To: design team
Subject: kick-off, three-axis rotary test table

Our customers calibrate gyros, inertial units and attitude sensors. They need a bench table that sets a device to known heading, pitch and roll angles and holds it there for minutes at a time. They set a few dozen poses a day and don't need continuous rates. We expect to sell 40 tables a year.

The device bolts to a flat 600 x 500 mm platen with M6 holes on a 60 x 50 mm grid. It weighs up to 60 kg and is centred on the platen, with its centre of mass up to 90 mm above it. Heading must turn without limit and hold against 20 N m. Pitch and roll must each reach 55 degrees either way, and 40 degrees of pitch with 30 of roll together. One person sets every axis, also with the full load on. A pose must stay put with the power off. Displayed angles must be true within 6 minutes of arc.

The table stands free on lab benches 600 mm deep, which are rarely level, so all its feet must fit on that depth. The platen may lie at most 520 mm above the bench. Two people carry the table, so keep it under 55 kg. The room is dry and heated.

Our existing console shows the angles. It supplies 24 V and reserves 2.4 W for the table. Its lead ends in a 19-pin circular plug, size 20, and the table needs the matching socket. The same lead carries ten lines for the device under test, 0.4 A each. They must reach a socket close to the platen without limiting the heading.

Parts and labour should stay below 12,000 euros a table. Processes and suppliers are open.

The designer's answer:

**1. What the load asks of each axis**

I put the tilt stops at 62 degrees, past the 55 required, and size everything there. The platen top lies 119 mm above the roll axis and 157 mm above the pitch axis, so the load's centre is at 209 and 247 mm. The platen's middle is 20 mm left of the roll axis and 28 mm behind the pitch axis.

- Roll: 589 N x (0.209 sin 62 + 0.020 cos 62) = 114 N m. With the platen's own weight I rate it at 130 N m.
- Pitch: 589 N x (0.247 sin 62 + 0.028 cos 62) = 136 N m. With the tilting parts I rate it at 160 N m.
- Heading: 20 N m, as given.

**2. Turned by hand**

Three read heads take 5 V x 0.3 A = 1.5 W, which leaves 0.9 W for motion. Through a worm of 43% efficiency, that would lift 160 N m at 0.14 degrees a second, or over six minutes for 55 degrees. Motors would need another supply, and drives that the cost aim has no room for. So each axis gets a single-start worm turned by hand.

**3. Worms that hold with the power off**

At the pitch circle the lead angles are 3.1 degrees on heading and 3.6 on the tilts. On their 14.5 degree flanks the friction angle is about 4.7 degrees at a friction of 0.08, so the worms hold. The reserve is small under vibration, so a brass lock screw bears on each worm shaft.

| Axis | Module | Teeth | Degrees a turn | Tooth force |
|---|---|---|---|---|
| Heading | 1.5 | 120 | 3 | 20 / 0.090 = 0.22 kN |
| Pitch | 2 | 130 all round | 2.8 | 160 / 0.130 = 1.2 kN |
| Roll | 2 | 72 | 5 | 130 / 0.072 = 1.8 kN |

The worms are 42CrMo4 and the wheels phosphor bronze. The worm threads are globoid and follow the wheel's teeth, so several teeth bear along lines. I estimate a contact peak near 350 MPa on the roll pair, still to be tested. Such a worm can't be wound in through its wheel. The tooth gaps therefore run straight through. The two round wheels slide in along their teeth, and the toothed arc is lowered in from above.

Each worm bearing sits in a sleeve bored 0.3 mm off centre. Turning the two sleeves sets the backlash to 0.04 mm, which is 1.9 minutes on roll and less on the others.

**4. Lifting 60 kg without breaking a stop**

Roll needs 130 / (72 x 0.43) = 4.2 N m at the worm. On a crank of 15 mm radius that is 280 N, so the handwheels only serve the empty platen. The tilt worms have a 10 mm hexagon on the other end for a wrench, where a hand 120 mm out pulls 35 N. The roll worm has a second one, 11 mm long, beyond its handwheel.

A plain spanner could overload the stops, so the wrench slips at 5.5 N m. Against the roll stop that gives 5.5 x 72 x 0.43 = 170 N m, and the load may add 130. The 12 mm pin at 58 mm radius then takes 5.2 kN. It engages by 6 mm, of which 1.2 mm is chamfer, so the bearing pressure is 5,200 / (12 x 4.8), about 90 MPa.

**5. Pitch on arcs, not on trunnions**

A yoke with trunnions would put its arms in front of the roll worm's ends, where the handwheel and wrench go. Instead, a half-round sector slides in a cradle below the roll stage. Its side plates, 120 mm in radius, ride on two brass guides, and the toothed arc runs between them.

At full roll, 130 N m over the 88 mm between the guides is 1.5 kN up and down. Half the weight on the guides is only 0.4 kN, so one side would lift. A conical tongue on each guide runs in a groove in the core and holds it down. Shims behind the guides are ground to leave 0.01 mm of play.

A lug on each tongue is the pitch stop. Wrench and load bring 5.5 x 130 x 0.43 + 160 = 467 N m there, or 467 / (2 x 0.123) = 1.9 kN a lug. On 5 x 2.5 mm that is 152 MPa of bearing pressure, more than at the roll stop and still to be tested.

**6. Roll between two bearings**

The roll shaft runs in two 7006 angular contact bearings, 115 mm apart. The bracket that carries the platen sits between them, so the load doesn't overhang. A shim at the rear bearing sets the preload.

**7. Heading in a low drum**

Two spaced bearings would add height. One crossed roller bearing, 100 x 150 x 20 mm, takes weight and tipping moment together. Its hollow spindle leaves room for the slip ring.

**8. Standing free on a 600 mm bench**

Four legs carry swivelling feet. Two stand at 45 degrees either side of the drum's connector side, and two at the ends of the worm housing, where a knee turns them outward. The feet stand on a 460 mm square, so the nearest tipping line is 230 mm from the heading axis.

At full pitch the load's centre is 231 mm out. With about 1,500 kg mm for the table's own tilting parts, the common centre lies at (60 x 231.2 + 1,500) / 101.6 = 151 mm. That leaves 79 mm, or 79 N m, and the pull on the wrench uses part of it. Longer legs would meet the platen's corners sooner in combined tilts, so each sole has an M10 thread for bolting down taller loads. With the rated load it takes a push of 79 / 0.47 = 168 N at 470 mm height to tip the table. With a tipping line at 167 mm, 16 / 0.47 = 34 N would be enough. The leg beside the heading knob leaves 22 mm for the fingers.

Even if one foot took all 997 N, a straight leg would see 997 x 176 / 3,755 = 47 MPa at its root. The two legs with a knee are the weaker ones: at their worst share of about 730 N I estimate 44 MPa of bending and 40 MPa of torsion at the root, together 82 MPa, still to be tested.

**9. A light platen**

The platen is 18 mm of 7075-T6. Pockets 12 mm deep between the tapped holes remove about 5 of its 15 kg. The M6 holes stand on the crossings of the ribs and in the solid middle.

**10. Angles and lines past the joints**

Encoders sit on the axes themselves, so worm backlash doesn't enter the reading. Heading and roll have 18-bit rings, and pitch has a magnetic tape on the sector.

An 18-way slip ring passes the heading. From there a 16-way flat cable rolls in a lane between cradle and sector; a hanging loop could catch on the guides. Twelve ways serve the device and four the read heads. The test socket sits on the front of the roll stage, so no internal cable crosses the roll axis. The device's own lead has to follow the roll.

**Making 40 a year**

- Drum, cradle, core, case, cheeks, bracket and legs: milled 6061-T6. At 40 a year, casting patterns would add cost and the seats would still need boring. Inside corners carry cutter radii.
- Spindle, shaft, sleeves, flanges and handwheels: turned.
- Wheels and toothed arc: turned and hobbed. The arc is cut from a whole toothed ring.
- Worms: turned, hardened, with ground journals.
- Drum covers, guide covers and shims: laser-cut sheet.
- Dowelled pairs: aligned and reamed through together. The blind dowel holes between roll case and cheeks are held to a position of 0.016 mm instead.
- Bought: bearings, encoders, slip ring, sockets, vials, the warning plate and the slipping wrench. All three worms share one size of bearing, shim and sleeve.

**Assembly and service**

1. Fit spindle and bearing in the drum, then the heading worm. Slide the wheel in from below and set the mesh.
2. Fit encoder ring, bridge with slip ring, and board. Close the bottom, glue on the warning plate and add legs and feet.
3. Fit the heading disc and top cover, then the cradle with its worm.
4. Lower the sector into mesh and close the guides on it from both sides.
5. Build the roll stage on the bench and screw its four ears down into the sector.
6. Fit adapter and platen. Level on three feet, then run the fourth down.
7. Calibrate all three axes.

Backlash is reset with a pin spanner once a worm's end flanges are off. The pitch read head is reached by removing the guides and lifting the sector.

**Check against the brief**

- Platen: met, 600 x 500 mm. M6 grid at 60 x 50 mm: met, with the nine holes in and around the centre circle that a small centred device needs.
- 60 kg, free-standing: to be tested, with a tipping margin of 230 - 151 = 79 mm.
- Heading: no stop, met. Holding 20 N m: to be tested.
- Single tilts: met, 62 degrees to the stops against 55.
- 40 with 30 degrees: to be tested at every heading. The platen's lowest corner is then 313 - 278 sin 40 - (320 sin 30 - 101 cos 30 - 38) cos 40 = 108 mm up, 19 mm over the foot studs. I estimate 45 with 35 just clears. Beyond that a platen corner meets a leg, and no stop prevents it. It could crush a hand, so a need is missed here: a stop must be worked out that narrows the roll as the pitch grows and leaves 40 with 30 free. Even the plain roll stop leaves only 351 - 320 sin 62 + 101 cos 62 = 116 mm under the platen's edge, 35 mm over the legs, so a plate on the front of the drum warns hands off them.
- One person, full load: to be tested, about 35 N on the wrench. At 55 degrees of roll to the left the wrench's head comes within about 17 mm of the platen, and near the stop it has no room left. Its handle must swing below the shaft there. A hand could be crushed, so the roll worm has its second hexagon at the handwheel end, and the plate on the drum tells the user to work on the rising side. The pitch worm has its only hexagon in front. At the forward stop the platen comes within 139 - (144 sin 62 - 26 cos 62) = 24 mm of the hand's place on an upright wrench, so a hand could be caught there too. This worm also needs a second hexagon, beyond its rear handwheel.
- Holding without power: to be tested under vibration.
- 6 minutes: to be tested after calibration, with the full load on. How far legs, guides and bearings give under it, which the encoders don't read, has to be worked out first.
- Bench depth: met, 460 + 40 = 500 mm over the soles with the drum set square to the bench, which is 600 mm deep. Platen height: met, 470 mm of the 520 allowed.
- Bench out of level: to be tested. Each foot has only about 6 mm of travel, which over 460 mm levels 0.7 degrees. The buyer must tell us how far the benches slope; for more, the foot studs must grow.
- Mass: about 41.6 kg by estimate, to be weighed.
- Supply: 1.5 W at the read heads. The converter's loss within 2.4 W is to be tested.
- Console plug: met, a 19-pin socket of size 20 on the drum's connector box.
- Ten lines at 0.4 A: met, twelve at 0.5 A. Socket close to the platen, heading not limited: met, 470 - 18 - 351 = 101 mm below the level platen and fed through the slip ring.
- Cost: not costed. Parts and labour must be added up against the 12,000 euros before release. Hand drive, stock material without tooling and the shared worm bearings serve it.

The model below still lacks the stop for combined tilts and the pitch worm's second hexagon. I won't release it without them.

design.py (build123d, millimetres) builds the pieces and their assembly, and ends with product, the parts list, where each made piece names the folder of its shop programs. Its other words: bodies: what moves as one, the first standing still; joins: how the copies of a body hold; joints: a tree, each at 0 in the pose drawn; after: joints that move first; holds_by: the pair that keeps a setting, or hand, or load; stops: copies that meet at the end of a range; couples: gears, screws, belts and cables; cables: drawn only; order: each copy with the way it comes from, and how far; show: about six seconds of the product at work; comes_out: pulls right out; beside: lies by the product; carries: the load of its use; yearly: how many are made in a year; spec: the ratings, loads, sizes and flows of such a product; drives: what moves each axis; tools: tool points with their payload; tolerances: datums, sizes and fits that matter, by piece. Part 1 of 3:

FILE: design.py
"""Three-axis test table for gyros and IMUs: hand-driven worms, absolute encoders, 600 x 500 platen."""
import math
from functools import cache

from build123d import *


UP, DOWN, RIGHT, LEFT, BACK, FRONT = (0, 0, 1), (0, 0, -1), (1, 0, 0), (-1, 0, 0), (0, 1, 0), (0, -1, 0)
STANDING, SUNK = (Align.CENTER, Align.CENTER, Align.MIN), (Align.CENTER, Align.CENTER, Align.MAX)
CUT = Mode.SUBTRACT


def polar(r, angle):
    return r * math.cos(math.radians(angle)), r * math.sin(math.radians(angle))


def ring(r, count, first=0):
    return [polar(r, first + 360 * k / count) for k in range(count)]


def pairs(*points):
    """Each point and its mirror image in the first coordinate."""
    return [(side * u, v) for u, v in points for side in (-1, 1)]


# Metric screws: ISO 261 pitch, ISO 273 clearance hole, counterbore, ISO 4762 head and key
PITCH = {3: 0.5, 4: 0.7, 5: 0.8, 6: 1, 8: 1.25, 10: 1.5}
CLEAR = {3: 3.4, 4: 4.5, 5: 5.5, 6: 6.6, 8: 9}
COUNTERBORE = {3: 6.5, 4: 8, 5: 10, 6: 11, 8: 14.5}
HEAD = {3: 5.5, 4: 7, 5: 8.5, 6: 10, 8: 13}
KEY = {3: 2.5, 4: 3, 5: 4, 6: 5, 8: 6}
SINK = {d: d + 0.4 for d in HEAD}  # depth of a counterbore
FLAT_HEAD = 6.72  # ISO 10642 M3
DOWEL, DOWEL_PLACE = 5, 0.016  # ISO 2338 m6, and the position zone of its hole where the two pieces are reamed apart
PLAY = 0.03  # comes off a spigot's diameter
LEAD_IN = 0.5
NIP = 0.3  # a bearing ring or sleeve stands this proud, so that the screws clamp it

# The axes
DECK_Z, PITCH_Z, ROLL_Z, TABLE_Z = 134, 313, 351, 470
BASE_TURN = -22  # the drum against the stack
HEADING_RANGE, TILT_STOP = 180, 62  # the tilts work to 60 degrees

# Worm gears: module, worm pitch diameter, teeth. Single start, right hand, self-locking
HEADING_M, HEADING_WORM_D, HEADING_TEETH = 1.5, 28, 120
TILT_M, TILT_WORM_D, PITCH_TEETH, ROLL_TEETH = 2, 32, 130, 72
# The hob has no radial feed for a throated wheel, so the worms envelop the wheels instead: their flanks are globoid, with the form of the wheel's teeth
# as these swing past, and four or more teeth bear along lines up their height. Each worm fits its own wheel only
PRESSURE, BACKLASH = 14.5, 0.04  # as set, 1.9 minutes in all on the roll axis, 1.5 on the heading and 1.1 on the pitch
HEADING_HELIX, TILT_HELIX = (math.degrees(math.asin(m / d)) for m, d in ((HEADING_M, HEADING_WORM_D), (TILT_M, TILT_WORM_D)))
HEADING_LEAD, TILT_LEAD = (math.pi * m / math.cos(math.radians(b)) for m, b in ((HEADING_M, HEADING_HELIX), (TILT_M, TILT_HELIX)))
HEADING_WHEEL_R, ARC_R, ROLL_WHEEL_R = (z * lead / math.tau for z, lead in ((HEADING_TEETH, HEADING_LEAD), (PITCH_TEETH, TILT_LEAD), (ROLL_TEETH, TILT_LEAD)))
HEADING_CD, PITCH_CD, ROLL_CD = HEADING_WHEEL_R + HEADING_WORM_D / 2, ARC_R + TILT_WORM_D / 2, ROLL_WHEEL_R + TILT_WORM_D / 2

# Worm shafts, from the middle of the thread; half is half the length of the housing
HEADING_HALF, TILT_HALF = 106, 80
THREAD_HALF, WORM_BODY_D, NECK_D, CENTRE_D = 16, 21, 16.8, 5
FLANK_REACH, FLANK_SLOPES, ROOT_SLOPE = 1.1, (10, 18), 12  # a flank follows the tooth so many modules each side of the pitch circle, and between these slopes
SET_IN = 0.1  # a worm goes in with play, and its thread fits once the sleeves have moved it so far toward its wheel
WORM_BEARING = (17, 35, 10)  # 7003, sealed
SHIM = (25, 35, 0.5)  # DIN 988, chosen to set the preload and to centre the thread on its wheel
SEAT_D, ECCENTRIC, SLEEVE_LIP, SLEEVE_PINS = 40, 0.3, 3, pairs((15.5, 0))  # a quarter turn of a worm's two sleeves closes its mesh by 0.15
SEAT_DEPTH, STUB_D, STUB_FLAT, STUB_FROM, STUB_L = 16, 12, 5, 18, 24
SEAT_FLOOR, SLEEVE_END = -SEAT_DEPTH - 0.2, WORM_BEARING[2] + SHIM[2] + SLEEVE_LIP - SEAT_DEPTH
HEX, HEX_L, SECOND_HEX_L = 10, 20, 11  # the bare ends of the tilt worms take the ratchet spanner, and so does a second hexagon beyond the roll handwheel
SLIP_TORQUE, SPANNER_L, SPANNER_HEAD, SPANNER_SOCKET = 5.5, 185, (30, 20), (14.5, 24)  # N m, at which the clutch in its head slips and so guards teeth and stops
JOURNAL_OVER = 0.008  # k5
FLANGE_D, FLANGE_T, FLANGE_HUB_D, FLANGE_HUB_L, FLANGE_BORE, LOCK_AT = 64, 6, 30, 10, 18, 12.5
FLANGE_SCREWS = ring(26, 4, 45)
CAP_D, CAP_FLATS, CAP_T = 76, 58, 8
CAP_SCREWS = pairs((21, 18), (21, -18))
SCREW_SINK = 2.5  # the screws of flanges, cap, cradle and guides stand half proud
KNOB_D, HANDWHEEL_D, KNOB_HUB_D, KNOB_HUB_L, KNOB_RECESS = 36, 44, 22, 10, (17, 3)
HANDLE_D, HANDLE_L, HANDLE_PIN, HANDLE_AT = 7, 16, (6, 9), 15
LOCK_D, LOCK_L, LOCK_HEAD_D, LOCK_HEAD_L = 4, 12, 12, 6

# Drum, in its own frame: the worm housing lies at -x, the connector at +x
COVER_T, FLOOR_T = 3, 2
DRUM_R, DRUM_Z0, DRUM_Z1, FLAT_X, CORNER = 138, 52, DECK_Z - COVER_T, -140, 5  # the worm housing is short enough to swing on the lathe that bores the bearing seat
HEADING_WORM_Z, HEADING_BORE = DECK_Z - 50, 34
# Four legs: two on the round wall, and one at each end of the worm housing. Their feet stand on a 460 square, against tipping
SEAT_R, SEAT_W, LEG_ANGLES, FLAT_SEAT_X, FLAT_SEAT_Y = 135.5, 64, (-45, 45), -137.5, 66
CAVITY_R, CAVITY_Z, POST_Y, POST_W, POST_Z = 120, HEADING_WORM_Z + 8, 100, 44, HEADING_WORM_Z - 18
DRUM_POCKETS, DRUM_POCKET_R, DRUM_POCKET_W, DRUM_POCKET_Z = ((28, 66), (114, 128), (232, 246), (294, 332)), 106, 26, DECK_Z - 17
BAY_X, BAY_W = 125, 72  # room for the board
MAIN_BEARING, MAIN_Z = (100, 150, 20), DECK_Z - 38  # crossed rollers
LIP_D, CLAMP_D, CLAMP_T, CLAMP_SCREWS = 132, 178, 7, ring(82, 8, 22.5)
DISC_R, DISC_LIP_R, DISC_T = 116, 119, 10
CLAMP_Z, DISC_Z = MAIN_Z + MAIN_BEARING[2], DECK_Z - DISC_T
COVER_SCREWS = [(x, side * y) for x, y in ((-132, 98), (-88, 97), (84, 100)) for side in (-1, 1)]
FLOOR_R, FLOOR_SCREWS = 134, ring(129, 6, 30)
DISC_HOLES = pairs((86, 50), (86, -50))

# Spindle, wheel, encoder and slip ring
SPINDLE_FLANGE_D, SPINDLE_SPIGOT_D, SPINDLE_PILOT_D, SPINDLE_BORE, SPINDLE_MOUTH = 112, 60, 46, 26, (50, 16)
DISC_SCREWS, DISC_DOWEL = ring(42, 6, 30), polar(42, 0)
WHEEL_W, WHEEL_WEB_Z, WHEEL_RIM_R = 14, HEADING_WORM_Z + 2, 78
WHEEL_SCREWS, WHEEL_DOWEL = ring(32, 6), polar(32, 90)
BIG_RING, SMALL_RING = (81.5, 40, 12), (40.7, 15, 27)  # magnetic rings: rim, bore, and height or hub
RING_RIM, RING_L, RING_GAP, RING_FLAT, RING_RECESS = 10, 18, 0.3, 0.5, (43, 1)
RING_SCREWS = ring(34, 3, 30)
READER, READER_SCREW_AT, READER_SCREW_GAP, FENCE = (25, 35, 10), 17, 28, (4, 3)
RING_Z = WHEEL_WEB_Z - BIG_RING[2]
READER_Z = RING_Z + (BIG_RING[2] - READER[2]) / 2
BRIDGE_W, BRIDGE_L, BRIDGE_T = 42, 230, 6
BRIDGE_SCREWS, BRIDGE_DOWELS = pairs((11, 108), (11, -108)), [(0, -108), (0, 108)]
LINE_SOCKET, LINE_PLUG, LINE_Y = (19, 14, 5.5), (16.5, 12, 3.5), -43  # the test lines' coupling under the bridge
SLIP_D, SLIP_L, SLIP_FLANGE_D, SLIP_FLANGE_T, SLIP_STUB_D, SLIP_STUB_L = 22, 42, 44.5, 2.4, 7.8, 8
SLIP_SCREWS = ring(17.5, 3, 90)
BRIDGE_Z = POST_Z - BRIDGE_T
DRIVER_T, DRIVER_Z = 6, BRIDGE_Z + SLIP_L + 1
BOARD_W, BOARD_L, BOARD_T, BOARD_X, STANDOFF_L = 26, 64, 1.6, 107, 15
BOARD_HOLES = [(0, -28), (0, 28)]
BOARD_PLUGS, PLUG_H, SUPPLY_PLUG_H = {"J1": (0, 0), "J2": (-6, -20), "J3": (-6, 20)}, 6, 7  # JST PH for the 5 V leads, and the larger XH for the 24 V on J1
BOARD_Z = CAVITY_Z - STANDOFF_L

# Link boards, one at each end of the flat cable over the pitch axis
LINK_W, LINK_L, LINK_HOLES, LINK_STANDOFF_L = 24, 54, [(-7.8, 9), (-7.8, -22)], 5
LINK_PLUGS = {"J1": -14, "J2": 12, "J3": 2}  # along its right edge: the test lines, and twice the read heads' lead

# Legs and feet
LEG_Z, LEG_H, LEG_W, LEG_L, ROOT_W, ROOT_T, LEG_SCREW_Y = 65, 32, 22, 201, 54, 14, 19
FOOT_AT = 190
KNEE_AT, KNEE_X, KNEE_ANGLE, KNEE_FILLET = 42, 41, 55, 10  # the rear legs turn outward at the housing's corners, and end inside the sweep of the platen's corners
LEG_POCKET, LEG_WINDOW, LEG_WINDOWS = (118, 126, 22, 5), (20, 14), (76, 121, 166)
FOOT_D, FOOT_BAND, FOOT_SHOULDER, FOOT_TOP_D, FOOT_BELL, CUP_D, CUP_Z = 40, 6, (32, 20), 20, 27, 13, 30
BALL_D, BALL_Z, BALL_FLAT_Z, FOOT_NECK_D, FOOT_NECK_Z, FOOT_L, WASHER_T, NUT_T = 14, 34, 27.6, 10, 42, 89, 1.6, 4
STUD_KEY, STUD_KEY_L = 4, 4
ANCHOR, ANCHOR_L = 10, 14  # M10 in each sole, for a screw up through the bench
KEEPER_Z, KEEPER_HOLE, KEEPER_PLAY, KEEPER_THREAD = 20, 5.5, 0.2, 10  # an M4 screw keeps the foot on its ball

# Connector box, socket and plug
BOX_L, BOX_W, BOX_H, BOX_Z, BOX_ROOM, BOX_SCREW_Y = 45, 52, 38, 71, (32, 30, 38), 21
SOCKET_W, SOCKET_T, SOCKET_D, SOCKET_HOLE = 32, 3, 20, 21
SOCKET_SCREWS = pairs((12.5, 12.5), (12.5, -12.5))
PLUG_L, BACKSHELL_L = 46, 19
WARNING_ANGLE, WARNING_H, WARNING_T = 16.5, 40, 0.5  # half its angle round the drum

# Cradle and guides, from the pitch axis
CRADLE_W, CRADLE_FOOT_W, CRADLE_TOP, CRADLE_R, TILT_BORE = 76, 128, -120, 134, 37
CRADLE_Z, CRADLE_FOOT_T = DECK_Z - PITCH_Z, 13
CRADLE_SCREWS, CRADLE_DOWELS = pairs((57, -70), (57, 0), (57, 70)), [(-44, -58), (44, 58)]
CHANNEL, CHANNEL_Z, LINK_Y = (-38, 32, -37, 37), CRADLE_Z + 12, 6  # room for the leads and a link board under the cradle
# The flat cable rolls between the sector's left rail and the floor of a lane in the cradle. Its bend runs 30 degrees each way,
# so it stays in the lane, short of the fold on the floor and of the exit from the sector; angles from the bottom to the rear
LANE_X, LANE_W, LANE_R, FOLD_ANGLE, EXIT_ANGLE, LANE_HOLE_Y = -24.5, 10, 142, 31.5, 34, -30
FLAT_CABLE, SLEEVE = (8.5, 0.2), (9.5, 8)  # slit rubber sleeves grip it in both holes
TAPE_X, TAPE_W, TAPE_T, TAPE_ANGLE = 26.2, 10, 1.3, 75
HEAD_Z, HEAD_L, HEAD_SCREW_Y, HEAD_CABLE_Y = -141.5, 34, 12, 28  # the pitch read head, reached with the guides off and the sector lifted
GUIDE_T, GUIDE_Z, GUIDE_TOP, GUIDE_R = 11.5, -154, -94, 120
# The tongues are conical: a thinner shim draws the sector down on the guides and centres it. The shims are ground until this play is left
TONGUE_R, TONGUE_T, TONGUE_HALF, TONGUE_ANGLE, GUIDE_SHIM_T, RUN = 129.5, 5, 72, 30, 0.5, 0.01
GUIDE_X, GROOVE_DEPTH = CRADLE_W / 2 + GUIDE_SHIM_T, TONGUE_T + 0.3
GUIDE_SCREWS, GUIDE_DOWELS = pairs((62, -135)) + [(0, -147)], pairs((72, -148))  # the middle screw stands 12 lower, under the lane
STRIP_R0, STRIP_R1, STRIP_T = 118, 135, 1.5
STRIP_SCREWS = [polar(129, a) for a in (-122, -90, -58)]
STOP_R, STOP_SLOT_W = 122.7, 5.4
LUG_W, LUG_H, LUG_ANGLE = 5, 2.8, 2  # the pitch stop on each tongue

# Sector, from the pitch axis
SECTOR_TOP, RAIL_R, RAIL_X, CORE_X, PLATE_T = -3, 133, 17, CRADLE_W / 2, 11.5
ARC_W, ARC_SEAT_R, ARC_TOP, THROAT_W, THROAT_DEPTH = 22, 116, -6, 18, 0.5  # the arc ends in a gap between two teeth
ARC_SCREWS, ARC_PIN_D, ARC_PINS = [(0, -16), (0, 16)], 6, [polar(STOP_R, a) for a in (-170, -10)]
VOID_R, VOID_TOP, VOID_FLOOR = 105, -36, -101
PLATE_SCREWS, PLATE_DOWELS = pairs((106, -13), polar(112.5, -24), polar(112.5, -70)), pairs(polar(112.5, -40))

# Roll stage, from the roll axis; y as in the product
ROLL_UP = ROLL_Z - PITCH_Z
ROLL_WORM_Y, ROLL_WHEEL_W = -20, 20
CASE_R, CASE_ROOM_R, CASE_Y0, CASE_RING_Y, CASE_WALL_Y, CASE_Y1 = 86, 76, -54, -34, 2, 12
CASE_Z0, CASE_LEDGE, CASE_SHOULDER = -121, -57, -52
WING_T, WING_Y, WING_Z0, WING_Z1 = 8, 44, -99, -55
WING_GROOVE, WING_HOLES = (-2, -61, 3, 1.5), [(20, -72), (36, -92)]  # front end, height, width and depth
CASE_COVER_T, CASE_COVER_SCREWS, GREASE_PLUG = 8, [polar(80.5, a) for a in (10, 90, 170, 212, 328)], polar(68, 0)
CHEEK_Y, CHEEK_T, CHEEK_R, CHEEK_X, CHEEK_Z, LOBE_R, PAD_T = CASE_Y0 - 17, 17, 43, 78, -114, 82, 7
TIE_SCREWS, JACK_HOLES = ([polar(46.5, a) for a in angles] for angles in ((152, 188, 226), (-44, -8)))
FOOT_SCREWS, UPPER_SCREWS, FOOT_DOWELS = pairs((16, -104)), pairs((43, -70)), pairs((31, -104))
EAR_X, EAR_W, EAR_L, EAR_T, EAR_SCREW_AT, EAR_CHAMFER = 27.5, 20, 27, 16, 17, 1.5
ROLL_BEARING, ROLL_SHIM = (30, 55, 13), (45, 55, 0.5)  # 7006, and DIN 988 chosen to set the preload
BEARING_CAP_T, SOCKET_CAP_D, BEARING_CAP_SCREWS = 9, 80, ring(33, 6, 30)
TEST_SOCKET_W, TEST_SOCKET_L, TEST_SOCKET_SCREWS = 36, 12, pairs((14.5, 14.5), (14.5, -14.5))
BRACKET_Y0, BRACKET_Y1, BRACKET_R, BRACKET_TOP_X = 14, 42, 88, 92
TICK_STEP, TICK_COUNT, TICK_D, TICK_L = 2.5, 89, 2, 8
REAR_Y0, REAR_Y1, REAR_FOOT_TOP = 44, 61, -91
COLLAR_D, PILOT_D, COLLAR_SCREWS, COLLAR_DOWELS = 72, 40, ring(28, 6), ring(28, 2, 90)
ROLL_STOP_R, ROLL_STOP_D, ROLL_STOP_DEPTH, ROLL_SLOT_DEPTH = 58, 12, 22, 6.5
REAR_CAP, REAR_COVER_T = (92, -40, 54), 24  # width, bottom, top
REAR_COVER_SCREWS = pairs((39, -33), (39, 47))
REAR_FACE = REAR_Y1 + BEARING_CAP_T
FRONT_CABLE, REAR_CABLE = (-11, CHEEK_Y - 2), (-10, REAR_FACE + 5)  # where the cables enter the core
EAR_TOP = SECTOR_TOP - ROLL_UP
EAR_SCREWS = pairs((EAR_X, CHEEK_Y - EAR_SCREW_AT), (EAR_X, REAR_Y1 + EAR_SCREW_AT))
EAR_DOWELS = [(way * 22.5, face + way * 5.5) for face, way in ((CHEEK_Y, -1), (REAR_Y1, 1))]  # hold the roll axis square to the pitch axis

# Platen and adapter, from the platen's middle. The platen lies over the bracket, left of the roll axis
PLATEN_W, PLATEN_L, PLATEN_T, PLATEN_CORNER = 600, 500, 18, 15
PLATEN_X, PLATEN_Y = -20, (BRACKET_Y0 + BRACKET_Y1) / 2
GRID_X, GRID_Y, GRID_COUNT, CIRCLE_D, LINE_W, LINE_DEPTH, LINE_END = 60, 50, 9, 140, 1.5, 0.4, 210
GRID = [(GRID_X * (i - GRID_COUNT // 2), GRID_Y * (j - GRID_COUNT // 2)) for i in range(GRID_COUNT) for j in range(GRID_COUNT)]
VIALS, HOLDER, VIAL, HOLDER_SCREW_X = (((75, 222), 0), ((266, 80), 90)), (58, 20, 8), (7, 30), 23
RIB, CELL_DEPTH, CELL_CORNER = 10, 12, 10  # pockets between the tapped holes, from below
FINGER_ROOM = (2.5 * GRID_X, -GRID_Y)  # two pockets are one over the roll handle, which keeps 27 from the platen at 60 degrees
ADAPTER_X0, ADAPTER_X1, ADAPTER_L, ADAPTER_T, ADAPTER_WINDOW = -112, 92, 164, 12, (-84, 44, 22, 56)  # from the roll axis
ADAPTER_Z = TABLE_Z - PLATEN_T - ADAPTER_T
BRACKET_TOP = ADAPTER_Z - ROLL_Z
BRACKET_SCREWS, BRACKET_DOWELS = pairs((26, 0), (76, 0)), pairs((52, 0))
PLATEN_SCREWS, PLATEN_DOWELS = pairs((32, -70), (80, -30), (80, 30), (32, 70)), [(-64, -68), (64, 68)]


# ---------------------------------------------------------------- features
def at_x(x):
    return Plane.YZ.offset(x)


def at_y(y):
    """Its sketch lies in x and z, and extrudes toward the front."""
    return Plane.XZ.offset(-y)


def at_z(z):
    return Plane.XY.offset(z)


def spots(points, way, level):
    """Places on a face that looks along way, at that coordinate; the points give the other two coordinates."""
    axis = [abs(v) for v in way].index(1)
    return [Plane(origin=(*p[:axis], level, *p[axis:]), z_dir=way).location for p in points]


def shifted(points, du, dv):
    return [(u + du, v + dv) for u, v in points]


def holes(places, *steps):
    """Round holes; each step is a diameter and its depth."""
    with Locations(*places):
        for d, depth in steps:
            Cylinder(d / 2, depth, align=SUNK, mode=CUT)


def tapped(places, d, depth):
    holes(places, (d, depth), (round(d - PITCH[d] + 0.01, 1), depth + 3 * PITCH[d]))


def reamed(places, depth, d=DOWEL):
    holes(places, (d, depth), (d - 0.2, depth + 1))


def counterbored(places, d, through, sink=None):
    holes(places, (CLEAR[d], through), (COUNTERBORE[d], sink or SINK[d]))


def countersunk(places, through):
    holes(places, (CLEAR[3], through))
    with Locations(*places):
        Cone(CLEAR[3] / 2, FLAT_HEAD / 2, (FLAT_HEAD - CLEAR[3]) / 2, align=SUNK, mode=CUT)


def seats(places, d, depth):
    """Bearing seats with their lead-in."""
    holes(places, (d, depth))
    with Locations(*places):
        Cone(d / 2, d / 2 + LEAD_IN, LEAD_IN, align=SUNK, mode=CUT)


def hex_socket(top, across, depth):
    with BuildSketch(at_z(top)) as socket:
        RegularPolygon(across / 2, 6, major_radius=False)
    extrude(socket.sketch, amount=-depth, mode=CUT)


def revolved(points, axis=Axis.Z, mode=Mode.ADD):
    """A turned shape from corners (radius, along), or (radius, along, chamfer)."""
    corners = []
    for before, point, after in zip(points[-1:] + points[:-1], points, points[1:] + points[:1]):
        here = Vector(*point[:2])
        corners += [here + (Vector(*p[:2]) - here).normalized() * point[2] for p in (before, after)] if len(point) > 2 else [here]
    plane = Plane.XZ if axis == Axis.Z else Plane.XY if axis == Axis.Y else Plane((0, 0, 0), (0, 1, 0), (0, 0, -1))
    with BuildSketch(plane) as section:
        with BuildLine():
            Polyline(*corners, close=True)
        make_face()
    revolve(section.sketch, axis, mode=mode)


def polygon(*points, mode=Mode.ADD):
    turning = sum(a[0] * b[1] - a[1] * b[0] for a, b in zip(points, points[1:] + points[:1]))
    Polygon(*points[:: 1 if turning > 0 else -1], align=None, mode=mode)


def band(u0, u1, v0, v1, corner=0, mode=Mode.ADD):
    """A rectangle between its four sides."""
    with Locations(((u0 + u1) / 2, (v0 + v1) / 2)):
        if corner:
            RectangleRounded(abs(u1 - u0), abs(v1 - v0), corner, mode=mode)
        else:
            Rectangle(abs(u1 - u0), abs(v1 - v0), mode=mode)


def near(things, *points):
    """The vertices of a sketch that lie nearest to the points."""
    return [things.sort_by_distance(p)[0] for p in points]


def stop_slot(r, width, pin, middle, lug=0):
    """The arc slot whose round ends a pin, or a lug of that half angle, meets at the tilt stop."""
    half = TILT_STOP + lug - math.degrees((width - pin) / 2 / r)
    SlotArc(Edge.make_circle(r, start_angle=middle - half, end_angle=middle + half), width)


def tooth_half(module, count, helix, at, backlash=0):
    """Half the angle that an involute tooth spans at a radius."""
    transverse = module / math.cos(math.radians(helix))
    pressure = math.atan(math.tan(math.radians(PRESSURE)) * transverse / module)
    r = count * transverse / 2
    involute = lambda a: math.tan(a) - a
    return math.degrees((math.pi * transverse / 2 - backlash) / (2 * r) + involute(pressure) - involute(math.acos(min(1, r * math.cos(pressure) / at))))


def cut_teeth(plane, module, count, helix, width):
    """Leaves right-hand involute teeth on a blank that lies about the plane; a tooth points along its x."""
    r = count * module / math.cos(math.radians(helix)) / 2
    half = lambda at: tooth_half(module, count, helix, at, BACKLASH)
    radii, sections = [r + k * module for k in (-1.25, -0.9, -0.4, 0.6, 1.6)], []
    for along in (-width / 2 - 1, width / 2 + 1):
        twist, edges = math.degrees(along * math.tan(math.radians(helix)) / r), []
        for k in range(count):
            middle, following = twist + 360 * k / count, twist + 360 * (k + 1) / count
            rising, falling = [polar(at, middle - half(at)) for at in radii], [polar(at, middle + half(at)) for at in radii[::-1]]
            edges += [Edge.make_spline(rising), Edge.make_line(rising[-1], falling[0]), Edge.make_spline(falling), Edge.make_line(falling[-1], polar(radii[0], following - half(radii[0])))]
        sections.append(plane.offset(along) * Wire(edges))
    add(Solid.make_loft(sections, ruled=True), mode=Mode.INTERSECT)


# ---------------------------------------------------------------- worm shafts
def worm_bore(points, ways, half, d):
    """A passage with a seat at each end, on whose floor a flange clamps an eccentric sleeve."""
    holes(spots(points, ways[1], sum(ways[1]) * half), (d, 2 * half))
    for way in ways:
        seats(spots(points, way, sum(way) * half), SEAT_D, -SEAT_FLOOR)


def worm_end(half, stub, second_hex=0):
    """Corners of a worm shaft from its body outward."""
    shoulder, journal = half - SEAT_DEPTH, (WORM_BEARING[0] + JOURNAL_OVER) / 2
    corners = [(WORM_BODY_D / 2, shoulder, 0.3), (journal, shoulder), (journal, shoulder + WORM_BEARING[2] + 1), (NECK_D / 2, shoulder + WORM_BEARING[2] + 1.4)]
    if stub:
        r, tip = (STUB_D - PLAY) / 2, half + STUB_FROM + STUB_L + second_hex
        corners += [(NECK_D / 2, half + STUB_FROM, LEAD_IN), (r, half + STUB_FROM), (r, tip, 0.8)]
    else:
        tip = half + FLANGE_T + FLANGE_HUB_L
        corners += [(NECK_D / 2, tip, LEAD_IN)]
    return corners + [(CENTRE_D / 2, tip), (0, tip - CENTRE_D / 2 / math.tan(math.radians(30)))]


def worm_blank(module, d, half, both_stubs, second_hex=0):
    thread = [(WORM_BODY_D / 2, THREAD_HALF), (d / 2 + module, THREAD_HALF, 2 * module)]
    side = lambda stub, more=0: thread[::-1] + worm_end(half, stub, more)
    with BuildPart() as blank:
        revolved([(p[0], -p[1], *p[2:]) for p in side(True)[::-1]] + side(both_stubs, second_hex))
    return blank.part


def worm_flank(module, d, count, turn, side, steps=8, slopes=FLANK_SLOPES):
    """One side of a worm's gap, so many turns from its middle, as corners (radius, along) from the root outward.
    It lies on the wheel's tooth as that then stands, and leaves it where the tooth's slope passes the limits."""
    helix = math.degrees(math.asin(module / d))
    r, root = count * module / math.cos(math.radians(helix)) / 2, d / 2 - 1.25 * module
    radii = [r + FLANK_REACH * module * (1 - 2 * k / steps) for k in range(steps + 1)]
    tooth = [polar(at, 360 * turn / count + side * tooth_half(module, count, helix, at)) for at in radii]
    tooth = [(r + d / 2 - SET_IN - reach, side * level) for reach, level in tooth]
    least, most, under = (math.tan(math.radians(a)) for a in (*slopes, ROOT_SLOPE))
    corners = [(radius, max(along + (radius - at) * (least if radius > at else most) for at, along in tooth)) for radius, _ in tooth]
    first, along = corners[0]
    return [(radius, side * along) for radius, along in [(root, along - (first - root) * under), *corners]]


def worm_gap(module, d, count, turn):
    """The gap's section through the axis."""
    (low_root, *low), (high_root, *high) = (worm_flank(module, d, count, turn, side) for side in (-1, 1))
    mouth = max(low[-1][0], high[-1][0]) + 1
    with BuildLine() as section:
        add(Edge.make_spline(low, parameters=list(range(len(low)))))
        Polyline(low[-1], (mouth, low[-1][1]), (mouth, high[-1][1]), high[-1])
        add(Edge.make_spline(high[::-1], parameters=list(range(len(high)))))
        Polyline(high[0], high_root, low_root, low[0])
    return Plane.XZ.rotated((0, 0, 360 * turn)) * section.wire()


def worm(module, d, count, half, both_stubs, second_hex=0):
    """The thread's gap lies on +x at z = 0."""
    turns = math.ceil(THREAD_HALF / (math.pi * module))
    with BuildPart() as shaft:
        add(worm_blank(module, d, half, both_stubs, second_hex))
        for k in range(-turns, turns):
            add(Solid.make_loft([worm_gap(module, d, count, k + step / 16) for step in range(17)]), mode=CUT, clean=False)
        side, tip = 1 if both_stubs else -1, half + STUB_FROM + STUB_L
        with BuildSketch(at_x(STUB_FLAT)):  # flat for the knob's set screw
            band(-STUB_D, STUB_D, side * (half + STUB_FROM + 1), side * tip)
        extrude(amount=STUB_D, mode=CUT, clean=False)
        for end, length in [(-tip, HEX_L)] * both_stubs + [(tip + second_hex, -second_hex)] * (second_hex > 0):
            with BuildSketch(at_z(end)):
                Circle(STUB_D)
                RegularPolygon((HEX - 0.1) / 2, 6, major_radius=False, mode=CUT)
            extrude(amount=length, mode=CUT, clean=False)
    return shaft.part


def make_heading_worm():
    return worm(HEADING_M, HEADING_WORM_D, HEADING_TEETH, HEADING_HALF, False)


def make_tilt_worm():
    """Meshes with the toothed arc."""
    return worm(TILT_M, TILT_WORM_D, PITCH_TEETH, TILT_HALF, True)


def make_roll_worm():
    return worm(TILT_M, TILT_WORM_D, ROLL_TEETH, TILT_HALF, True, SECOND_HEX_L)


def eccentric_sleeve_blank():
    r = (SEAT_D - PLAY / 2) / 2
    with BuildPart() as blank:
        revolved([(SHIM[0] / 2, SEAT_FLOOR), (r, SEAT_FLOOR, 0.3), (r, SLEEVE_END, 0.3), (SHIM[0] / 2, SLEEVE_END, 0.3)])
    return blank.part


@cache
def make_eccentric_sleeve():
    """Holds a worm's bearing off its centre, toward -y. With the flange off, a pin spanner turns it to set the backlash.."""
    with BuildPart() as sleeve:
        add(eccentric_sleeve_blank())
        seats(spots([(0, -ECCENTRIC)], DOWN, SEAT_FLOOR), WORM_BEARING[1], SLEEVE_END - SLEEVE_LIP - SEAT_FLOOR)
        holes(spots(SLEEVE_PINS, UP, SLEEVE_END), (2.5, SLEEVE_LIP))
    return sleeve.part


def worm_spigot(top):
    """Corners of a flange's bore and spigot, which bears on the sleeve."""
    end, r = SLEEVE_END - NIP, (SEAT_D - PLAY) / 2
    return [(FLANGE_BORE / 2, top, 0.3), (FLANGE_BORE / 2, end, 0.3), (r, end, LEAD_IN), (r, 0)]


@cache
def make_worm_flange():
    top = FLANGE_T + FLANGE_HUB_L
    with BuildPart() as flange:
        revolved(worm_spigot(top) + [(FLANGE_D / 2, 0, 0.3), (FLANGE_D / 2, FLANGE_T, 0.8), (FLANGE_HUB_D / 2, FLANGE_T), (FLANGE_HUB_D / 2, top, 0.8)])
        counterbored(spots(FLANGE_SCREWS, UP, FLANGE_T), 5, FLANGE_T, SCREW_SINK)
    return flange.part


@cache
def make_lock_flange():
    with BuildPart() as flange:
        add(make_worm_flange())
        holes(spots([(0, LOCK_AT)], RIGHT, FLANGE_HUB_D / 2), (LOCK_D, FLANGE_HUB_D / 2))  # M4 for the lock screw
    return flange.part


def make_worm_cap():
    with BuildPart() as cap:
        revolved(worm_spigot(CAP_T) + [(CAP_D / 2, 0, 0.3), (CAP_D / 2, CAP_T, 0.8)])
        Box(CAP_D + 2, CAP_FLATS, 4 * CAP_T, mode=Mode.INTERSECT)
        counterbored(spots(CAP_SCREWS, UP, CAP_T), 5, CAP_T, SCREW_SINK)
    return cap.part


def knob(d):
    recess, bore = KNOB_RECESS, STUB_D / 2
    with BuildPart() as body:
        revolved([(bore, 0, LEAD_IN), (KNOB_HUB_D / 2, 0, LEAD_IN), (KNOB_HUB_D / 2, KNOB_HUB_L), (d / 2, KNOB_HUB_L, 1), (d / 2, STUB_L + 1, 1.5),
                  (recess[0] / 2, STUB_L + 1, LEAD_IN), (recess[0] / 2, STUB_L + 1 - recess[1]), (bore, STUB_L + 1 - recess[1])])
        holes(spots([(0, KNOB_HUB_L / 2)], RIGHT, KNOB_HUB_D / 2), (5, KNOB_HUB_D / 2))  # M5 set screw
    return body.part


def make_knob():
    return knob(KNOB_D)


@cache
def make_handwheel():
    with BuildPart() as wheel:
        add(knob(HANDWHEEL_D))
        reamed(spots([(HANDLE_AT, 0)], UP, STUB_L + 1), HANDLE_PIN[1] + 1, HANDLE_PIN[0])
    return wheel.part


@cache
def make_handle():
    """Its pin is knurled and pressed into the handwheel."""
    pin = (HANDLE_PIN[0] + 0.03) / 2
    with BuildPart() as handle:
        revolved([(0, -HANDLE_PIN[1]), (pin, -HANDLE_PIN[1], LEAD_IN), (pin, 0), (HANDLE_D / 2, 0), (HANDLE_D / 2, HANDLE_L, 1.2), (0, HANDLE_L)])
    return handle.part


@cache
def make_lock_screw():
    """Brass, so that its point does not mark the worm shaft."""
    head = LOCK_L + LOCK_HEAD_L
    with BuildPart() as screw:
        revolved([(0, 0), (LOCK_D / 2, 0, 0.6), (LOCK_D / 2, LOCK_L), (LOCK_HEAD_D / 2, LOCK_L, LEAD_IN), (LOCK_HEAD_D / 2, head, LEAD_IN), (0, head)])
    return screw.part


# ---------------------------------------------------------------- base
def drum_outline():
    with BuildSketch() as outline:
        Circle(DRUM_R)
        band(FLAT_X, 0, -HEADING_HALF, HEADING_HALF)
        fillet(near(outline.vertices(), (FLAT_X, -HEADING_HALF), (FLAT_X, HEADING_HALF)), CORNER)
        junction = -math.sqrt(DRUM_R**2 - HEADING_HALF**2)
        fillet(near(outline.vertices(), (junction, -HEADING_HALF), (junction, HEADING_HALF)), 2 * CORNER)
    return outline.sketch


WALL_SEATS = [Rot(0, 0, angle) * Pos(SEAT_R, 0, LEG_Z) for angle in LEG_ANGLES]
FLAT_SEATS = [Pos(FLAT_SEAT_X, side * FLAT_SEAT_Y, LEG_Z) * Rot(0, 0, 180) for side in (-1, 1)]
KNEES = [Pos(ROOT_T / 2, side * KNEE_AT, 0) * Rot(0, 0, side * KNEE_ANGLE) * Pos(-KNEE_X, 0, 0) for side in (1, -1)]  # the rear legs, from their seats


def leg_screws(places, level=0):
    return [seat * s for seat in places for s in spots(pairs((LEG_SCREW_Y, 0)), RIGHT, level)]


def reader_screws(rim):
    """Across and along the radius."""
    return pairs((READER_SCREW_GAP / 2, rim[0] / 2 + RING_GAP + READER_SCREW_AT))


def make_drum():
    worm_at = [(-HEADING_CD, HEADING_WORM_Z - ECCENTRIC)]
    with BuildPart() as drum:
        with BuildSketch(at_z(DRUM_Z0)):
            add(drum_outline())
        extrude(amount=DRUM_Z1 - DRUM_Z0)
        # seats of the four legs and of the connector box; the rear legs' run out at the corners
        for angle, top in [(a, LEG_Z + LEG_H / 2) for a in LEG_ANGLES] + [(0, BOX_Z + BOX_H / 2)]:
            with BuildSketch(at_z(top).rotated((0, 0, angle))):
                band(SEAT_R, SEAT_R + 20, -SEAT_W / 2, SEAT_W / 2, 5.5)
            extrude(amount=-top, mode=CUT)
        with BuildSketch(at_z(LEG_Z + LEG_H / 2)):
            for side in (-1, 1):
                band(FLAT_SEAT_X - 20, FLAT_SEAT_X, side * (FLAT_SEAT_Y - SEAT_W / 2), side * DRUM_R, 5.5)
        extrude(amount=-LEG_H, mode=CUT)
        # gear room from below, with the board's bay and two posts for the bridge
        with BuildSketch(at_z(DRUM_Z0)) as room:
            Circle(CAVITY_R)
            band(0, BAY_X, -BAY_W / 2, BAY_W / 2, 9.5)
        extrude(amount=POST_Z - DRUM_Z0, mode=CUT)
        with BuildSketch(at_z(POST_Z)) as upper:
            add(room.sketch_local)
            for side in (-1, 1):
                band(-POST_W / 2, POST_W / 2, side * POST_Y, side * DRUM_R, mode=CUT)
            fillet(near(upper.vertices(), *pairs((POST_W / 2, CAVITY_R), (POST_W / 2, -CAVITY_R))), 9.5)
        extrude(amount=CAVITY_Z - POST_Z, mode=CUT)
        with BuildSketch(at_z(CAVITY_Z)):
            for start, end in DRUM_POCKETS:
                SlotArc(Edge.make_circle(DRUM_POCKET_R, start_angle=start, end_angle=end), DRUM_POCKET_W)
        extrude(amount=DRUM_POCKET_Z - CAVITY_Z, mode=CUT)
        # from above: the disc's recess, the clamp ring's, the bearing seat and its lip
        top = spots([(0, 0)], UP, DRUM_Z1)
        holes(top, (2 * DISC_LIP_R + 2, DRUM_Z1 - DISC_Z + 1), (CLAMP_D + 1, DRUM_Z1 - CLAMP_Z + NIP), (LIP_D, DRUM_Z1 - CAVITY_Z))
        seats(spots([(0, 0)], UP, CLAMP_Z - NIP), MAIN_BEARING[1], MAIN_BEARING[2] - NIP)
        tapped(spots(CLAMP_SCREWS, UP, CLAMP_Z - NIP), 4, 8.5)
        tapped(spots(COVER_SCREWS, UP, DRUM_Z1), 3, 6.5)
        # the worm's bore, with a spot face at each end
        worm_bore(worm_at, (FRONT, BACK), HEADING_HALF, HEADING_BORE)
        for way in (FRONT, BACK):
            holes(spots(worm_at, way, way[1] * DRUM_R), (FLANGE_D + 1, DRUM_R - HEADING_HALF))
            tapped(spots(shifted(FLANGE_SCREWS, *worm_at[0]), way, way[1] * HEADING_HALF), 5, 10)
        holes(leg_screws(WALL_SEATS), (8, SEAT_R - CAVITY_R + 4))  # M8
        tapped(leg_screws(FLAT_SEATS), 8, 18)
        holes(spots([(0, BOX_Z)], RIGHT, SEAT_R), (20, SEAT_R - BAY_X))
        holes(spots(pairs((BOX_SCREW_Y, BOX_Z)), RIGHT, SEAT_R), (4, SEAT_R - BAY_X))  # M4
        tapped(spots(FLOOR_SCREWS, DOWN, DRUM_Z0), 4, 7.5)
        tapped(spots(BRIDGE_SCREWS, DOWN, POST_Z), 4, 9.5)
        reamed(spots(BRIDGE_DOWELS, DOWN, POST_Z), 8)
        tapped(spots(shifted(BOARD_HOLES, BOARD_X, 0), DOWN, CAVITY_Z), 3, 7)
    return drum.part


def make_top_cover():
    with BuildPart() as cover:
        with BuildSketch():
            add(drum_outline())
            Circle(DISC_R + 0.6, mode=CUT)
        extrude(amount=COVER_T)
        countersunk(spots(COVER_SCREWS, UP, COVER_T), COVER_T)
    return cover.part


def make_bottom_cover():
    with BuildPart() as cover:
        Cylinder(FLOOR_R, FLOOR_T, align=STANDING)
        holes(spots(FLOOR_SCREWS, UP, FLOOR_T), (CLEAR[4], FLOOR_T))
    return cover.part


def outrigger(plan, seat):
    """Along x, with a pocket in each flank and three windows; its root lies on the seat."""
    middle, length, height, depth = LEG_POCKET
    with BuildPart() as body:
        extrude(plan, amount=LEG_H / 2, both=True)
        for side in (-1, 1):
            with BuildSketch(at_y(side * LEG_W / 2)):
                with Locations((middle, 0)):
                    RectangleRounded(length, height, 3.2)
            extrude(amount=side * depth, mode=CUT)
        with BuildSketch(at_y(0)):
            with Locations(*[(x, 0) for x in LEG_WINDOWS]):
                SlotOverall(*LEG_WINDOW)
        extrude(amount=LEG_W, both=True, mode=CUT)
        holes(leg_screws([seat], ROOT_T), (CLEAR[8], ROOT_T))
        holes(spots([(FOOT_AT, 0)], UP, LEG_H / 2), (8, LEG_H))  # M8
    return body.part


@cache
def make_leg():
    """From its seat."""
    with BuildSketch() as plan:
        band(0, ROOT_T, -ROOT_W / 2, ROOT_W / 2)
        band(0, LEG_L, -LEG_W / 2, LEG_W / 2)
        fillet(plan.vertices().group_by(Axis.X)[-1], 5)
    return outrigger(plan.sketch, Location())


@cache
def make_rear_leg():
    """Its root runs along the worm housing, and a knee joins it to the beam. Turned over, it fits the housing's other end."""
    seat = KNEES[1].inverse()
    root = [tuple((seat * Pos(x, ROOT_W / 2)).position)[:2] for x in (0, ROOT_T)]
    mitre = (LEG_W / 2 * math.sin(math.radians(KNEE_ANGLE)) - ROOT_T / 2) / math.cos(math.radians(KNEE_ANGLE))
    outer, inner = (KNEE_X + mitre, -LEG_W / 2), (KNEE_X - mitre, LEG_W / 2)
    with BuildSketch() as plan:
        polygon(root[0], outer, (LEG_L, -LEG_W / 2), (LEG_L, LEG_W / 2), inner, root[1])
        fillet(plan.vertices().group_by(Axis.X)[-1], 5)
        fillet(near(plan.vertices(), outer, inner), KNEE_FILLET)
    return outrigger(plan.sketch, seat)


@cache
def make_foot():
    """A bell with a knurled rim. The stud's ball swivels in its conical cup, so that the sole lies flat on the bench."""
    apex, pilot = BALL_Z - BALL_D / 2 * math.sqrt(2), ANCHOR - PITCH[ANCHOR]
    with BuildPart() as foot:
        revolved([(KEEPER_HOLE / 2, 0), (FOOT_D / 2, 0, 0.8), (FOOT_D / 2, FOOT_BAND), (FOOT_D / 2 - 0.6, FOOT_BAND), (FOOT_SHOULDER[0] / 2, FOOT_SHOULDER[1]), (FOOT_TOP_D / 2, FOOT_BELL),
                  (CUP_D / 2, FOOT_BELL), (CUP_D / 2, CUP_Z), (CUP_Z - apex, CUP_Z), (KEEPER_HOLE / 2, apex + KEEPER_HOLE / 2)])
        holes(spots([(0, 0)], DOWN, 0), (ANCHOR, ANCHOR_L), (pilot, KEEPER_Z))
    return foot.part


def foot_stud_blank():
    flat, neck = (math.sqrt((BALL_D / 2) ** 2 - v**2) for v in (BALL_Z - BALL_FLAT_Z, FOOT_NECK_D / 2))
    with BuildPart() as blank:
        with BuildSketch(Plane.XZ):
            with BuildLine():
                ball = ThreePointArc((flat, BALL_FLAT_Z), (BALL_D / 2, BALL_Z), (FOOT_NECK_D / 2, BALL_Z + neck))
                Polyline(ball @ 1, (FOOT_NECK_D / 2, FOOT_NECK_Z), (4, FOOT_NECK_Z), (4, FOOT_L - 0.8), (3.2, FOOT_L), (0, FOOT_L), (0, BALL_FLAT_Z), ball @ 0)
            make_face()
        revolve(axis=Axis.Z)
    return blank.part


@cache
def make_foot_stud():
    """M8 on a ball; a key in its top levels the table while the foot stands still."""
    with BuildPart() as stud:
        add(foot_stud_blank())
        tapped(spots([(0, 0)], DOWN, BALL_FLAT_Z), 4, KEEPER_THREAD)
        holes(spots([(0, 0)], UP, FOOT_L), (STUD_KEY, STUD_KEY_L + 1.5))
        hex_socket(FOOT_L, STUD_KEY + 0.05, STUD_KEY_L)
    return stud.part


def make_connector_box():
    """Open toward the drum, at x = 0."""
    with BuildPart() as box:
        with BuildSketch(at_x(0)):
            RectangleRounded(BOX_W, BOX_H, 1)
        extrude(amount=BOX_L)
        with BuildSketch(at_x(0)):
            RectangleRounded(*BOX_ROOM[:2], 5.5)
        extrude(amount=BOX_ROOM[2], mode=CUT)
        holes(spots([(0, 0)], RIGHT, BOX_L), (SOCKET_HOLE, BOX_L))
        holes(spots(SOCKET_SCREWS, RIGHT, BOX_L), (3, BOX_L - BOX_ROOM[2] + 3))  # M3
        counterbored(spots(pairs((BOX_SCREW_Y, 0)), RIGHT, BOX_L), 4, BOX_L)
    return box.part


def make_clamp_ring():
    with BuildPart() as clamp:
        revolved([(LIP_D / 2, 0, 0.3), (CLAMP_D / 2, 0, LEAD_IN), (CLAMP_D / 2, CLAMP_T, 0.3), (LIP_D / 2, CLAMP_T, 0.3)])
        counterbored(spots(CLAMP_SCREWS, UP, CLAMP_T), 4, CLAMP_T)
    return clamp.part


def make_sensor_bridge():
    """Carries the heading read head on a pad, against a fence that sets its gap, and the slip ring in its middle.."""
    face = BIG_RING[0] / 2 + RING_GAP
    back, pad_top = face + READER[0], READER_Z - BRIDGE_Z
    with BuildPart() as bridge:
        with BuildSketch():
            RectangleRounded(BRIDGE_W, BRIDGE_L, 6)
        extrude(amount=BRIDGE_T)
        with BuildSketch():
            band(-BRIDGE_W / 2, BRIDGE_W / 2, face + 2, back)
        extrude(amount=pad_top)
        with BuildSketch():
            band(-BRIDGE_W / 2, BRIDGE_W / 2, back, back + FENCE[0])
        extrude(amount=pad_top + FENCE[1])
        holes(spots(reader_screws(BIG_RING), UP, pad_top), (3, pad_top))  # M3
        holes(spots([(0, 0)], UP, BRIDGE_T), (SLIP_D + 0.2, BRIDGE_T))
        holes(spots(SLIP_SCREWS, UP, BRIDGE_T), (4, BRIDGE_T))  # M4
        holes(spots(BRIDGE_SCREWS, UP, BRIDGE_T), (CLEAR[4], BRIDGE_T))
        holes(spots(BRIDGE_DOWELS, UP, BRIDGE_T), (DOWEL, BRIDGE_T))
    return bridge.part

def bare_board(width, length, screws):
    with BuildPart() as board:
        with BuildSketch():
            RectangleRounded(width, length, 2)
        extrude(amount=BOARD_T)
        holes(spots(screws, UP, BOARD_T), (3.2, BOARD_T))
    return board.part


def make_junction_board():
    return bare_board(BOARD_W, BOARD_L, BOARD_HOLES)


@cache
def make_link_board():
    return bare_board(LINK_W, LINK_L, LINK_HOLES)


# ---------------------------------------------------------------- heading
def make_spindle():
    """From the underside of the bearing.."""
    seat, top, step, end = MAIN_BEARING[2], DISC_Z - MAIN_Z, WHEEL_WEB_Z + 1 - MAIN_Z, RING_Z - MAIN_Z
    spigot, journal, pilot, tube = ((d - fit) / 2 for d, fit in ((SPINDLE_SPIGOT_D, PLAY), (MAIN_BEARING[0], 0.01), (SPINDLE_PILOT_D, PLAY), (BIG_RING[1], 0.02)))
    with BuildPart() as spindle:
        revolved([(SPINDLE_BORE / 2, end, LEAD_IN), (tube, end, LEAD_IN), (tube, step), (pilot, step, LEAD_IN), (pilot, NIP), (journal, NIP, 1), (journal, seat),
                  (SPINDLE_FLANGE_D / 2, seat, 0.3), (SPINDLE_FLANGE_D / 2, top, LEAD_IN), (spigot, top), (spigot, top + 5, LEAD_IN),
                  (SPINDLE_MOUTH[0] / 2, top + 5, 1), (SPINDLE_MOUTH[0] / 2, top + 5 - SPINDLE_MOUTH[1]), (SPINDLE_BORE / 2, top + 5 - SPINDLE_MOUTH[1], 1)])
        tapped(spots(DISC_SCREWS, UP, top), 6, 10)
        reamed(spots([DISC_DOWEL], UP, top), 8)
        tapped(spots(WHEEL_SCREWS, DOWN, NIP), 5, 9)
        reamed(spots([WHEEL_DOWEL], DOWN, NIP), 8 - NIP)
    return spindle.part


def heading_wheel_blank():
    web, hub, tip, bore = WHEEL_WEB_Z - HEADING_WORM_Z, MAIN_Z - HEADING_WORM_Z, HEADING_WHEEL_R + HEADING_M, SPINDLE_PILOT_D / 2
    with BuildPart() as blank:
        revolved([(bore, web, 0.3), (WHEEL_RIM_R, web), (WHEEL_RIM_R, -WHEEL_W / 2, LEAD_IN), (tip, -WHEEL_W / 2), (tip, WHEEL_W / 2),
                  (SPINDLE_FLANGE_D / 2, WHEEL_W / 2), (SPINDLE_FLANGE_D / 2, hub, LEAD_IN), (bore, hub, LEAD_IN)])
    return blank.part


def make_heading_wheel():
    """Its hub clamps the bearing's inner ring.."""
    web, through = WHEEL_WEB_Z - HEADING_WORM_Z, MAIN_Z - WHEEL_WEB_Z
    with BuildPart() as wheel:
        add(heading_wheel_blank())
        cut_teeth(Plane.XY.rotated((0, 0, 180 + BASE_TURN)), HEADING_M, HEADING_TEETH, HEADING_HELIX, 2 * (web + through))
        counterbored(spots(WHEEL_SCREWS, DOWN, web), 5, through)
        holes(spots([WHEEL_DOWEL], DOWN, web), (DOWEL, through))
        holes(spots(RING_SCREWS, DOWN, web), (3, through))  # M3, for the encoder ring
    return wheel.part


def make_slip_ring_driver():
    """A rubber disc in the spindle's bore that turns the slip ring's rotor.."""
    with BuildPart() as driver:
        Cylinder(SPINDLE_BORE / 2 + 0.2, DRIVER_T, align=STANDING)
        holes(spots([(0, 0)], UP, DRIVER_T), (SLIP_STUB_D - 0.4, DRIVER_T))
    return driver.part


def make_heading_disc():
    lip = DISC_T - COVER_T - 0.5
    with BuildPart() as disc:
        revolved([(SPINDLE_SPIGOT_D / 2, 0, LEAD_IN), (DISC_LIP_R, 0, 0.3), (DISC_LIP_R, lip, 0.3), (DISC_R, lip), (DISC_R, DISC_T, 0.3), (SPINDLE_SPIGOT_D / 2, DISC_T, LEAD_IN)])
        counterbored(spots(DISC_SCREWS, UP, DISC_T), 6, DISC_T)
        holes(spots(CRADLE_SCREWS + DISC_HOLES, UP, DISC_T), (6, DISC_T))  # M6
        holes(spots(CRADLE_DOWELS + [DISC_DOWEL], UP, DISC_T), (DOWEL, DISC_T))
    return disc.part


# ---------------------------------------------------------------- pitch
LINKS = [Plane((LANE_X, LINK_Y, CHANNEL_Z - LINK_STANDOFF_L), RIGHT, DOWN).location, Pos(LANE_X, 0, VOID_FLOOR + LINK_STANDOFF_L)]  # under the cradle, and in the sector
CABLE_EXIT = Rot(EXIT_ANGLE, 0, 0) * spots([(LANE_X, 0)], DOWN, -RAIL_R)[0]


def tongue_r(depth):
    """The cone's radius at this depth from the guide's face."""
    return TONGUE_R - depth * math.tan(math.radians(TONGUE_ANGLE))


def make_cradle():
    foot_top, worm_at, side_x = CRADLE_Z + CRADLE_FOOT_T, [(ECCENTRIC, -PITCH_CD)], CRADLE_W / 2
    with BuildPart() as cradle:
        with BuildSketch(at_y(0)):
            band(-CRADLE_FOOT_W / 2, CRADLE_FOOT_W / 2, CRADLE_Z, foot_top)
            band(-GUIDE_X - GUIDE_T, GUIDE_X + GUIDE_T, CRADLE_Z, GUIDE_Z)
            band(-side_x, side_x, CRADLE_Z, CRADLE_TOP)
        extrude(amount=TILT_HALF, both=True)
        Cylinder(CRADLE_R, CRADLE_W, rotation=(0, 90, 0), mode=CUT)
        # the worm's bore and the window for the mesh
        worm_bore(worm_at, (FRONT, BACK), TILT_HALF, TILT_BORE)
        for way, screws in ((FRONT, CAP_SCREWS), (BACK, FLANGE_SCREWS)):
            tapped(spots(shifted(screws, *worm_at[0]), way, way[1] * TILT_HALF), 5, 9.5)
        with BuildSketch(at_z(CRADLE_TOP)):
            RectangleRounded(30, 96, 5.5)
        extrude(amount=-PITCH_CD - CRADLE_TOP, mode=CUT)
        # the read head's pocket, the flat cable's lane and the channel that joins them
        with BuildSketch(at_z(HEAD_Z)):
            band(TAPE_X - 5.2, TAPE_X + 5.2, -HEAD_L / 2 - 5, HEAD_CABLE_Y + 6, 4.2)
        extrude(amount=CRADLE_TOP - HEAD_Z, mode=CUT)
        tapped(spots([(TAPE_X, -HEAD_SCREW_Y), (TAPE_X, HEAD_SCREW_Y)], UP, HEAD_Z), 3, 6.5)
        holes(spots([(TAPE_X, HEAD_CABLE_Y)], UP, HEAD_Z), (9, HEAD_Z - CRADLE_Z))
        with BuildSketch(at_x(LANE_X + LANE_W / 2)):
            Circle(LANE_R)
        extrude(amount=-side_x, mode=CUT)
        holes(spots([(LANE_X, LANE_HOLE_Y)], DOWN, CRADLE_Z), (SLEEVE[0], -CRADLE_R - CRADLE_Z))
        with BuildSketch(at_z(CRADLE_Z)):
            band(*CHANNEL, 4.2)
        extrude(amount=CHANNEL_Z - CRADLE_Z, mode=CUT)
        tapped([LINKS[0] * s for s in spots(LINK_HOLES, UP, -LINK_STANDOFF_L)], 3, 7)
        counterbored(spots(CRADLE_SCREWS, UP, foot_top), 6, CRADLE_FOOT_T, SCREW_SINK)
        reamed(spots(CRADLE_DOWELS, DOWN, CRADLE_Z), 8)
        for way in (LEFT, RIGHT):
            tapped(spots(GUIDE_SCREWS, way, way[0] * side_x), 6, 12)
            reamed(spots(GUIDE_DOWELS, way, way[0] * side_x), 8)
    return cradle.part


@cache
def make_guide():
    """The right one; x = 0 lies on its shim. Its edge carries the side plate, its tongue holds the core down, its lug is the stop."""
    with BuildPart() as guide:
        revolved([(GUIDE_R, 0), (TONGUE_R, 0), (tongue_r(TONGUE_T), -TONGUE_T), (GUIDE_R, -TONGUE_T)], Axis.X)
        with BuildSketch(at_x(0)):
            band(-TONGUE_HALF, TONGUE_HALF, GUIDE_Z, 0)
        extrude(amount=-TONGUE_T, mode=Mode.INTERSECT)
        with BuildSketch(at_x(0)):
            band(-TILT_HALF, TILT_HALF, GUIDE_Z, GUIDE_TOP)
            Circle(GUIDE_R, mode=CUT)
        extrude(amount=GUIDE_T)
        with BuildSketch(at_x(-TONGUE_T)):
            SlotArc(Edge.make_circle(STOP_R, start_angle=270 - LUG_ANGLE, end_angle=270 + LUG_ANGLE), LUG_W)
        extrude(amount=-LUG_H)
        counterbored(spots(GUIDE_SCREWS, RIGHT, GUIDE_T), 6, GUIDE_T, SCREW_SINK)
        holes(spots(GUIDE_DOWELS, RIGHT, GUIDE_T), (DOWEL, GUIDE_T))
        tapped(spots(STRIP_SCREWS, RIGHT, GUIDE_T), 3, 5.5)
    return guide.part


@cache
def make_guide_shim():
    """Hangs on the guide's dowels.."""
    with BuildPart() as shim:
        with BuildSketch():
            band(-TILT_HALF, TILT_HALF, GUIDE_Z + 0.3, CRADLE_TOP)
            Circle(CRADLE_R, mode=CUT)
        extrude(amount=GUIDE_SHIM_T)
        holes(spots(GUIDE_SCREWS, UP, GUIDE_SHIM_T), (CLEAR[6], GUIDE_SHIM_T))
        holes(spots(GUIDE_DOWELS, UP, GUIDE_SHIM_T), (DOWEL + 0.3, GUIDE_SHIM_T))
    return shim.part


@cache
def make_guide_cover():
    with BuildPart() as cover:
        with BuildSketch():
            Circle(STRIP_R1)
            Circle(STRIP_R0, mode=CUT)
            band(-TILT_HALF, TILT_HALF, GUIDE_Z, GUIDE_TOP, mode=Mode.INTERSECT)
        extrude(amount=STRIP_T)
        holes(spots(STRIP_SCREWS, UP, STRIP_T), (CLEAR[3], STRIP_T))
    return cover.part
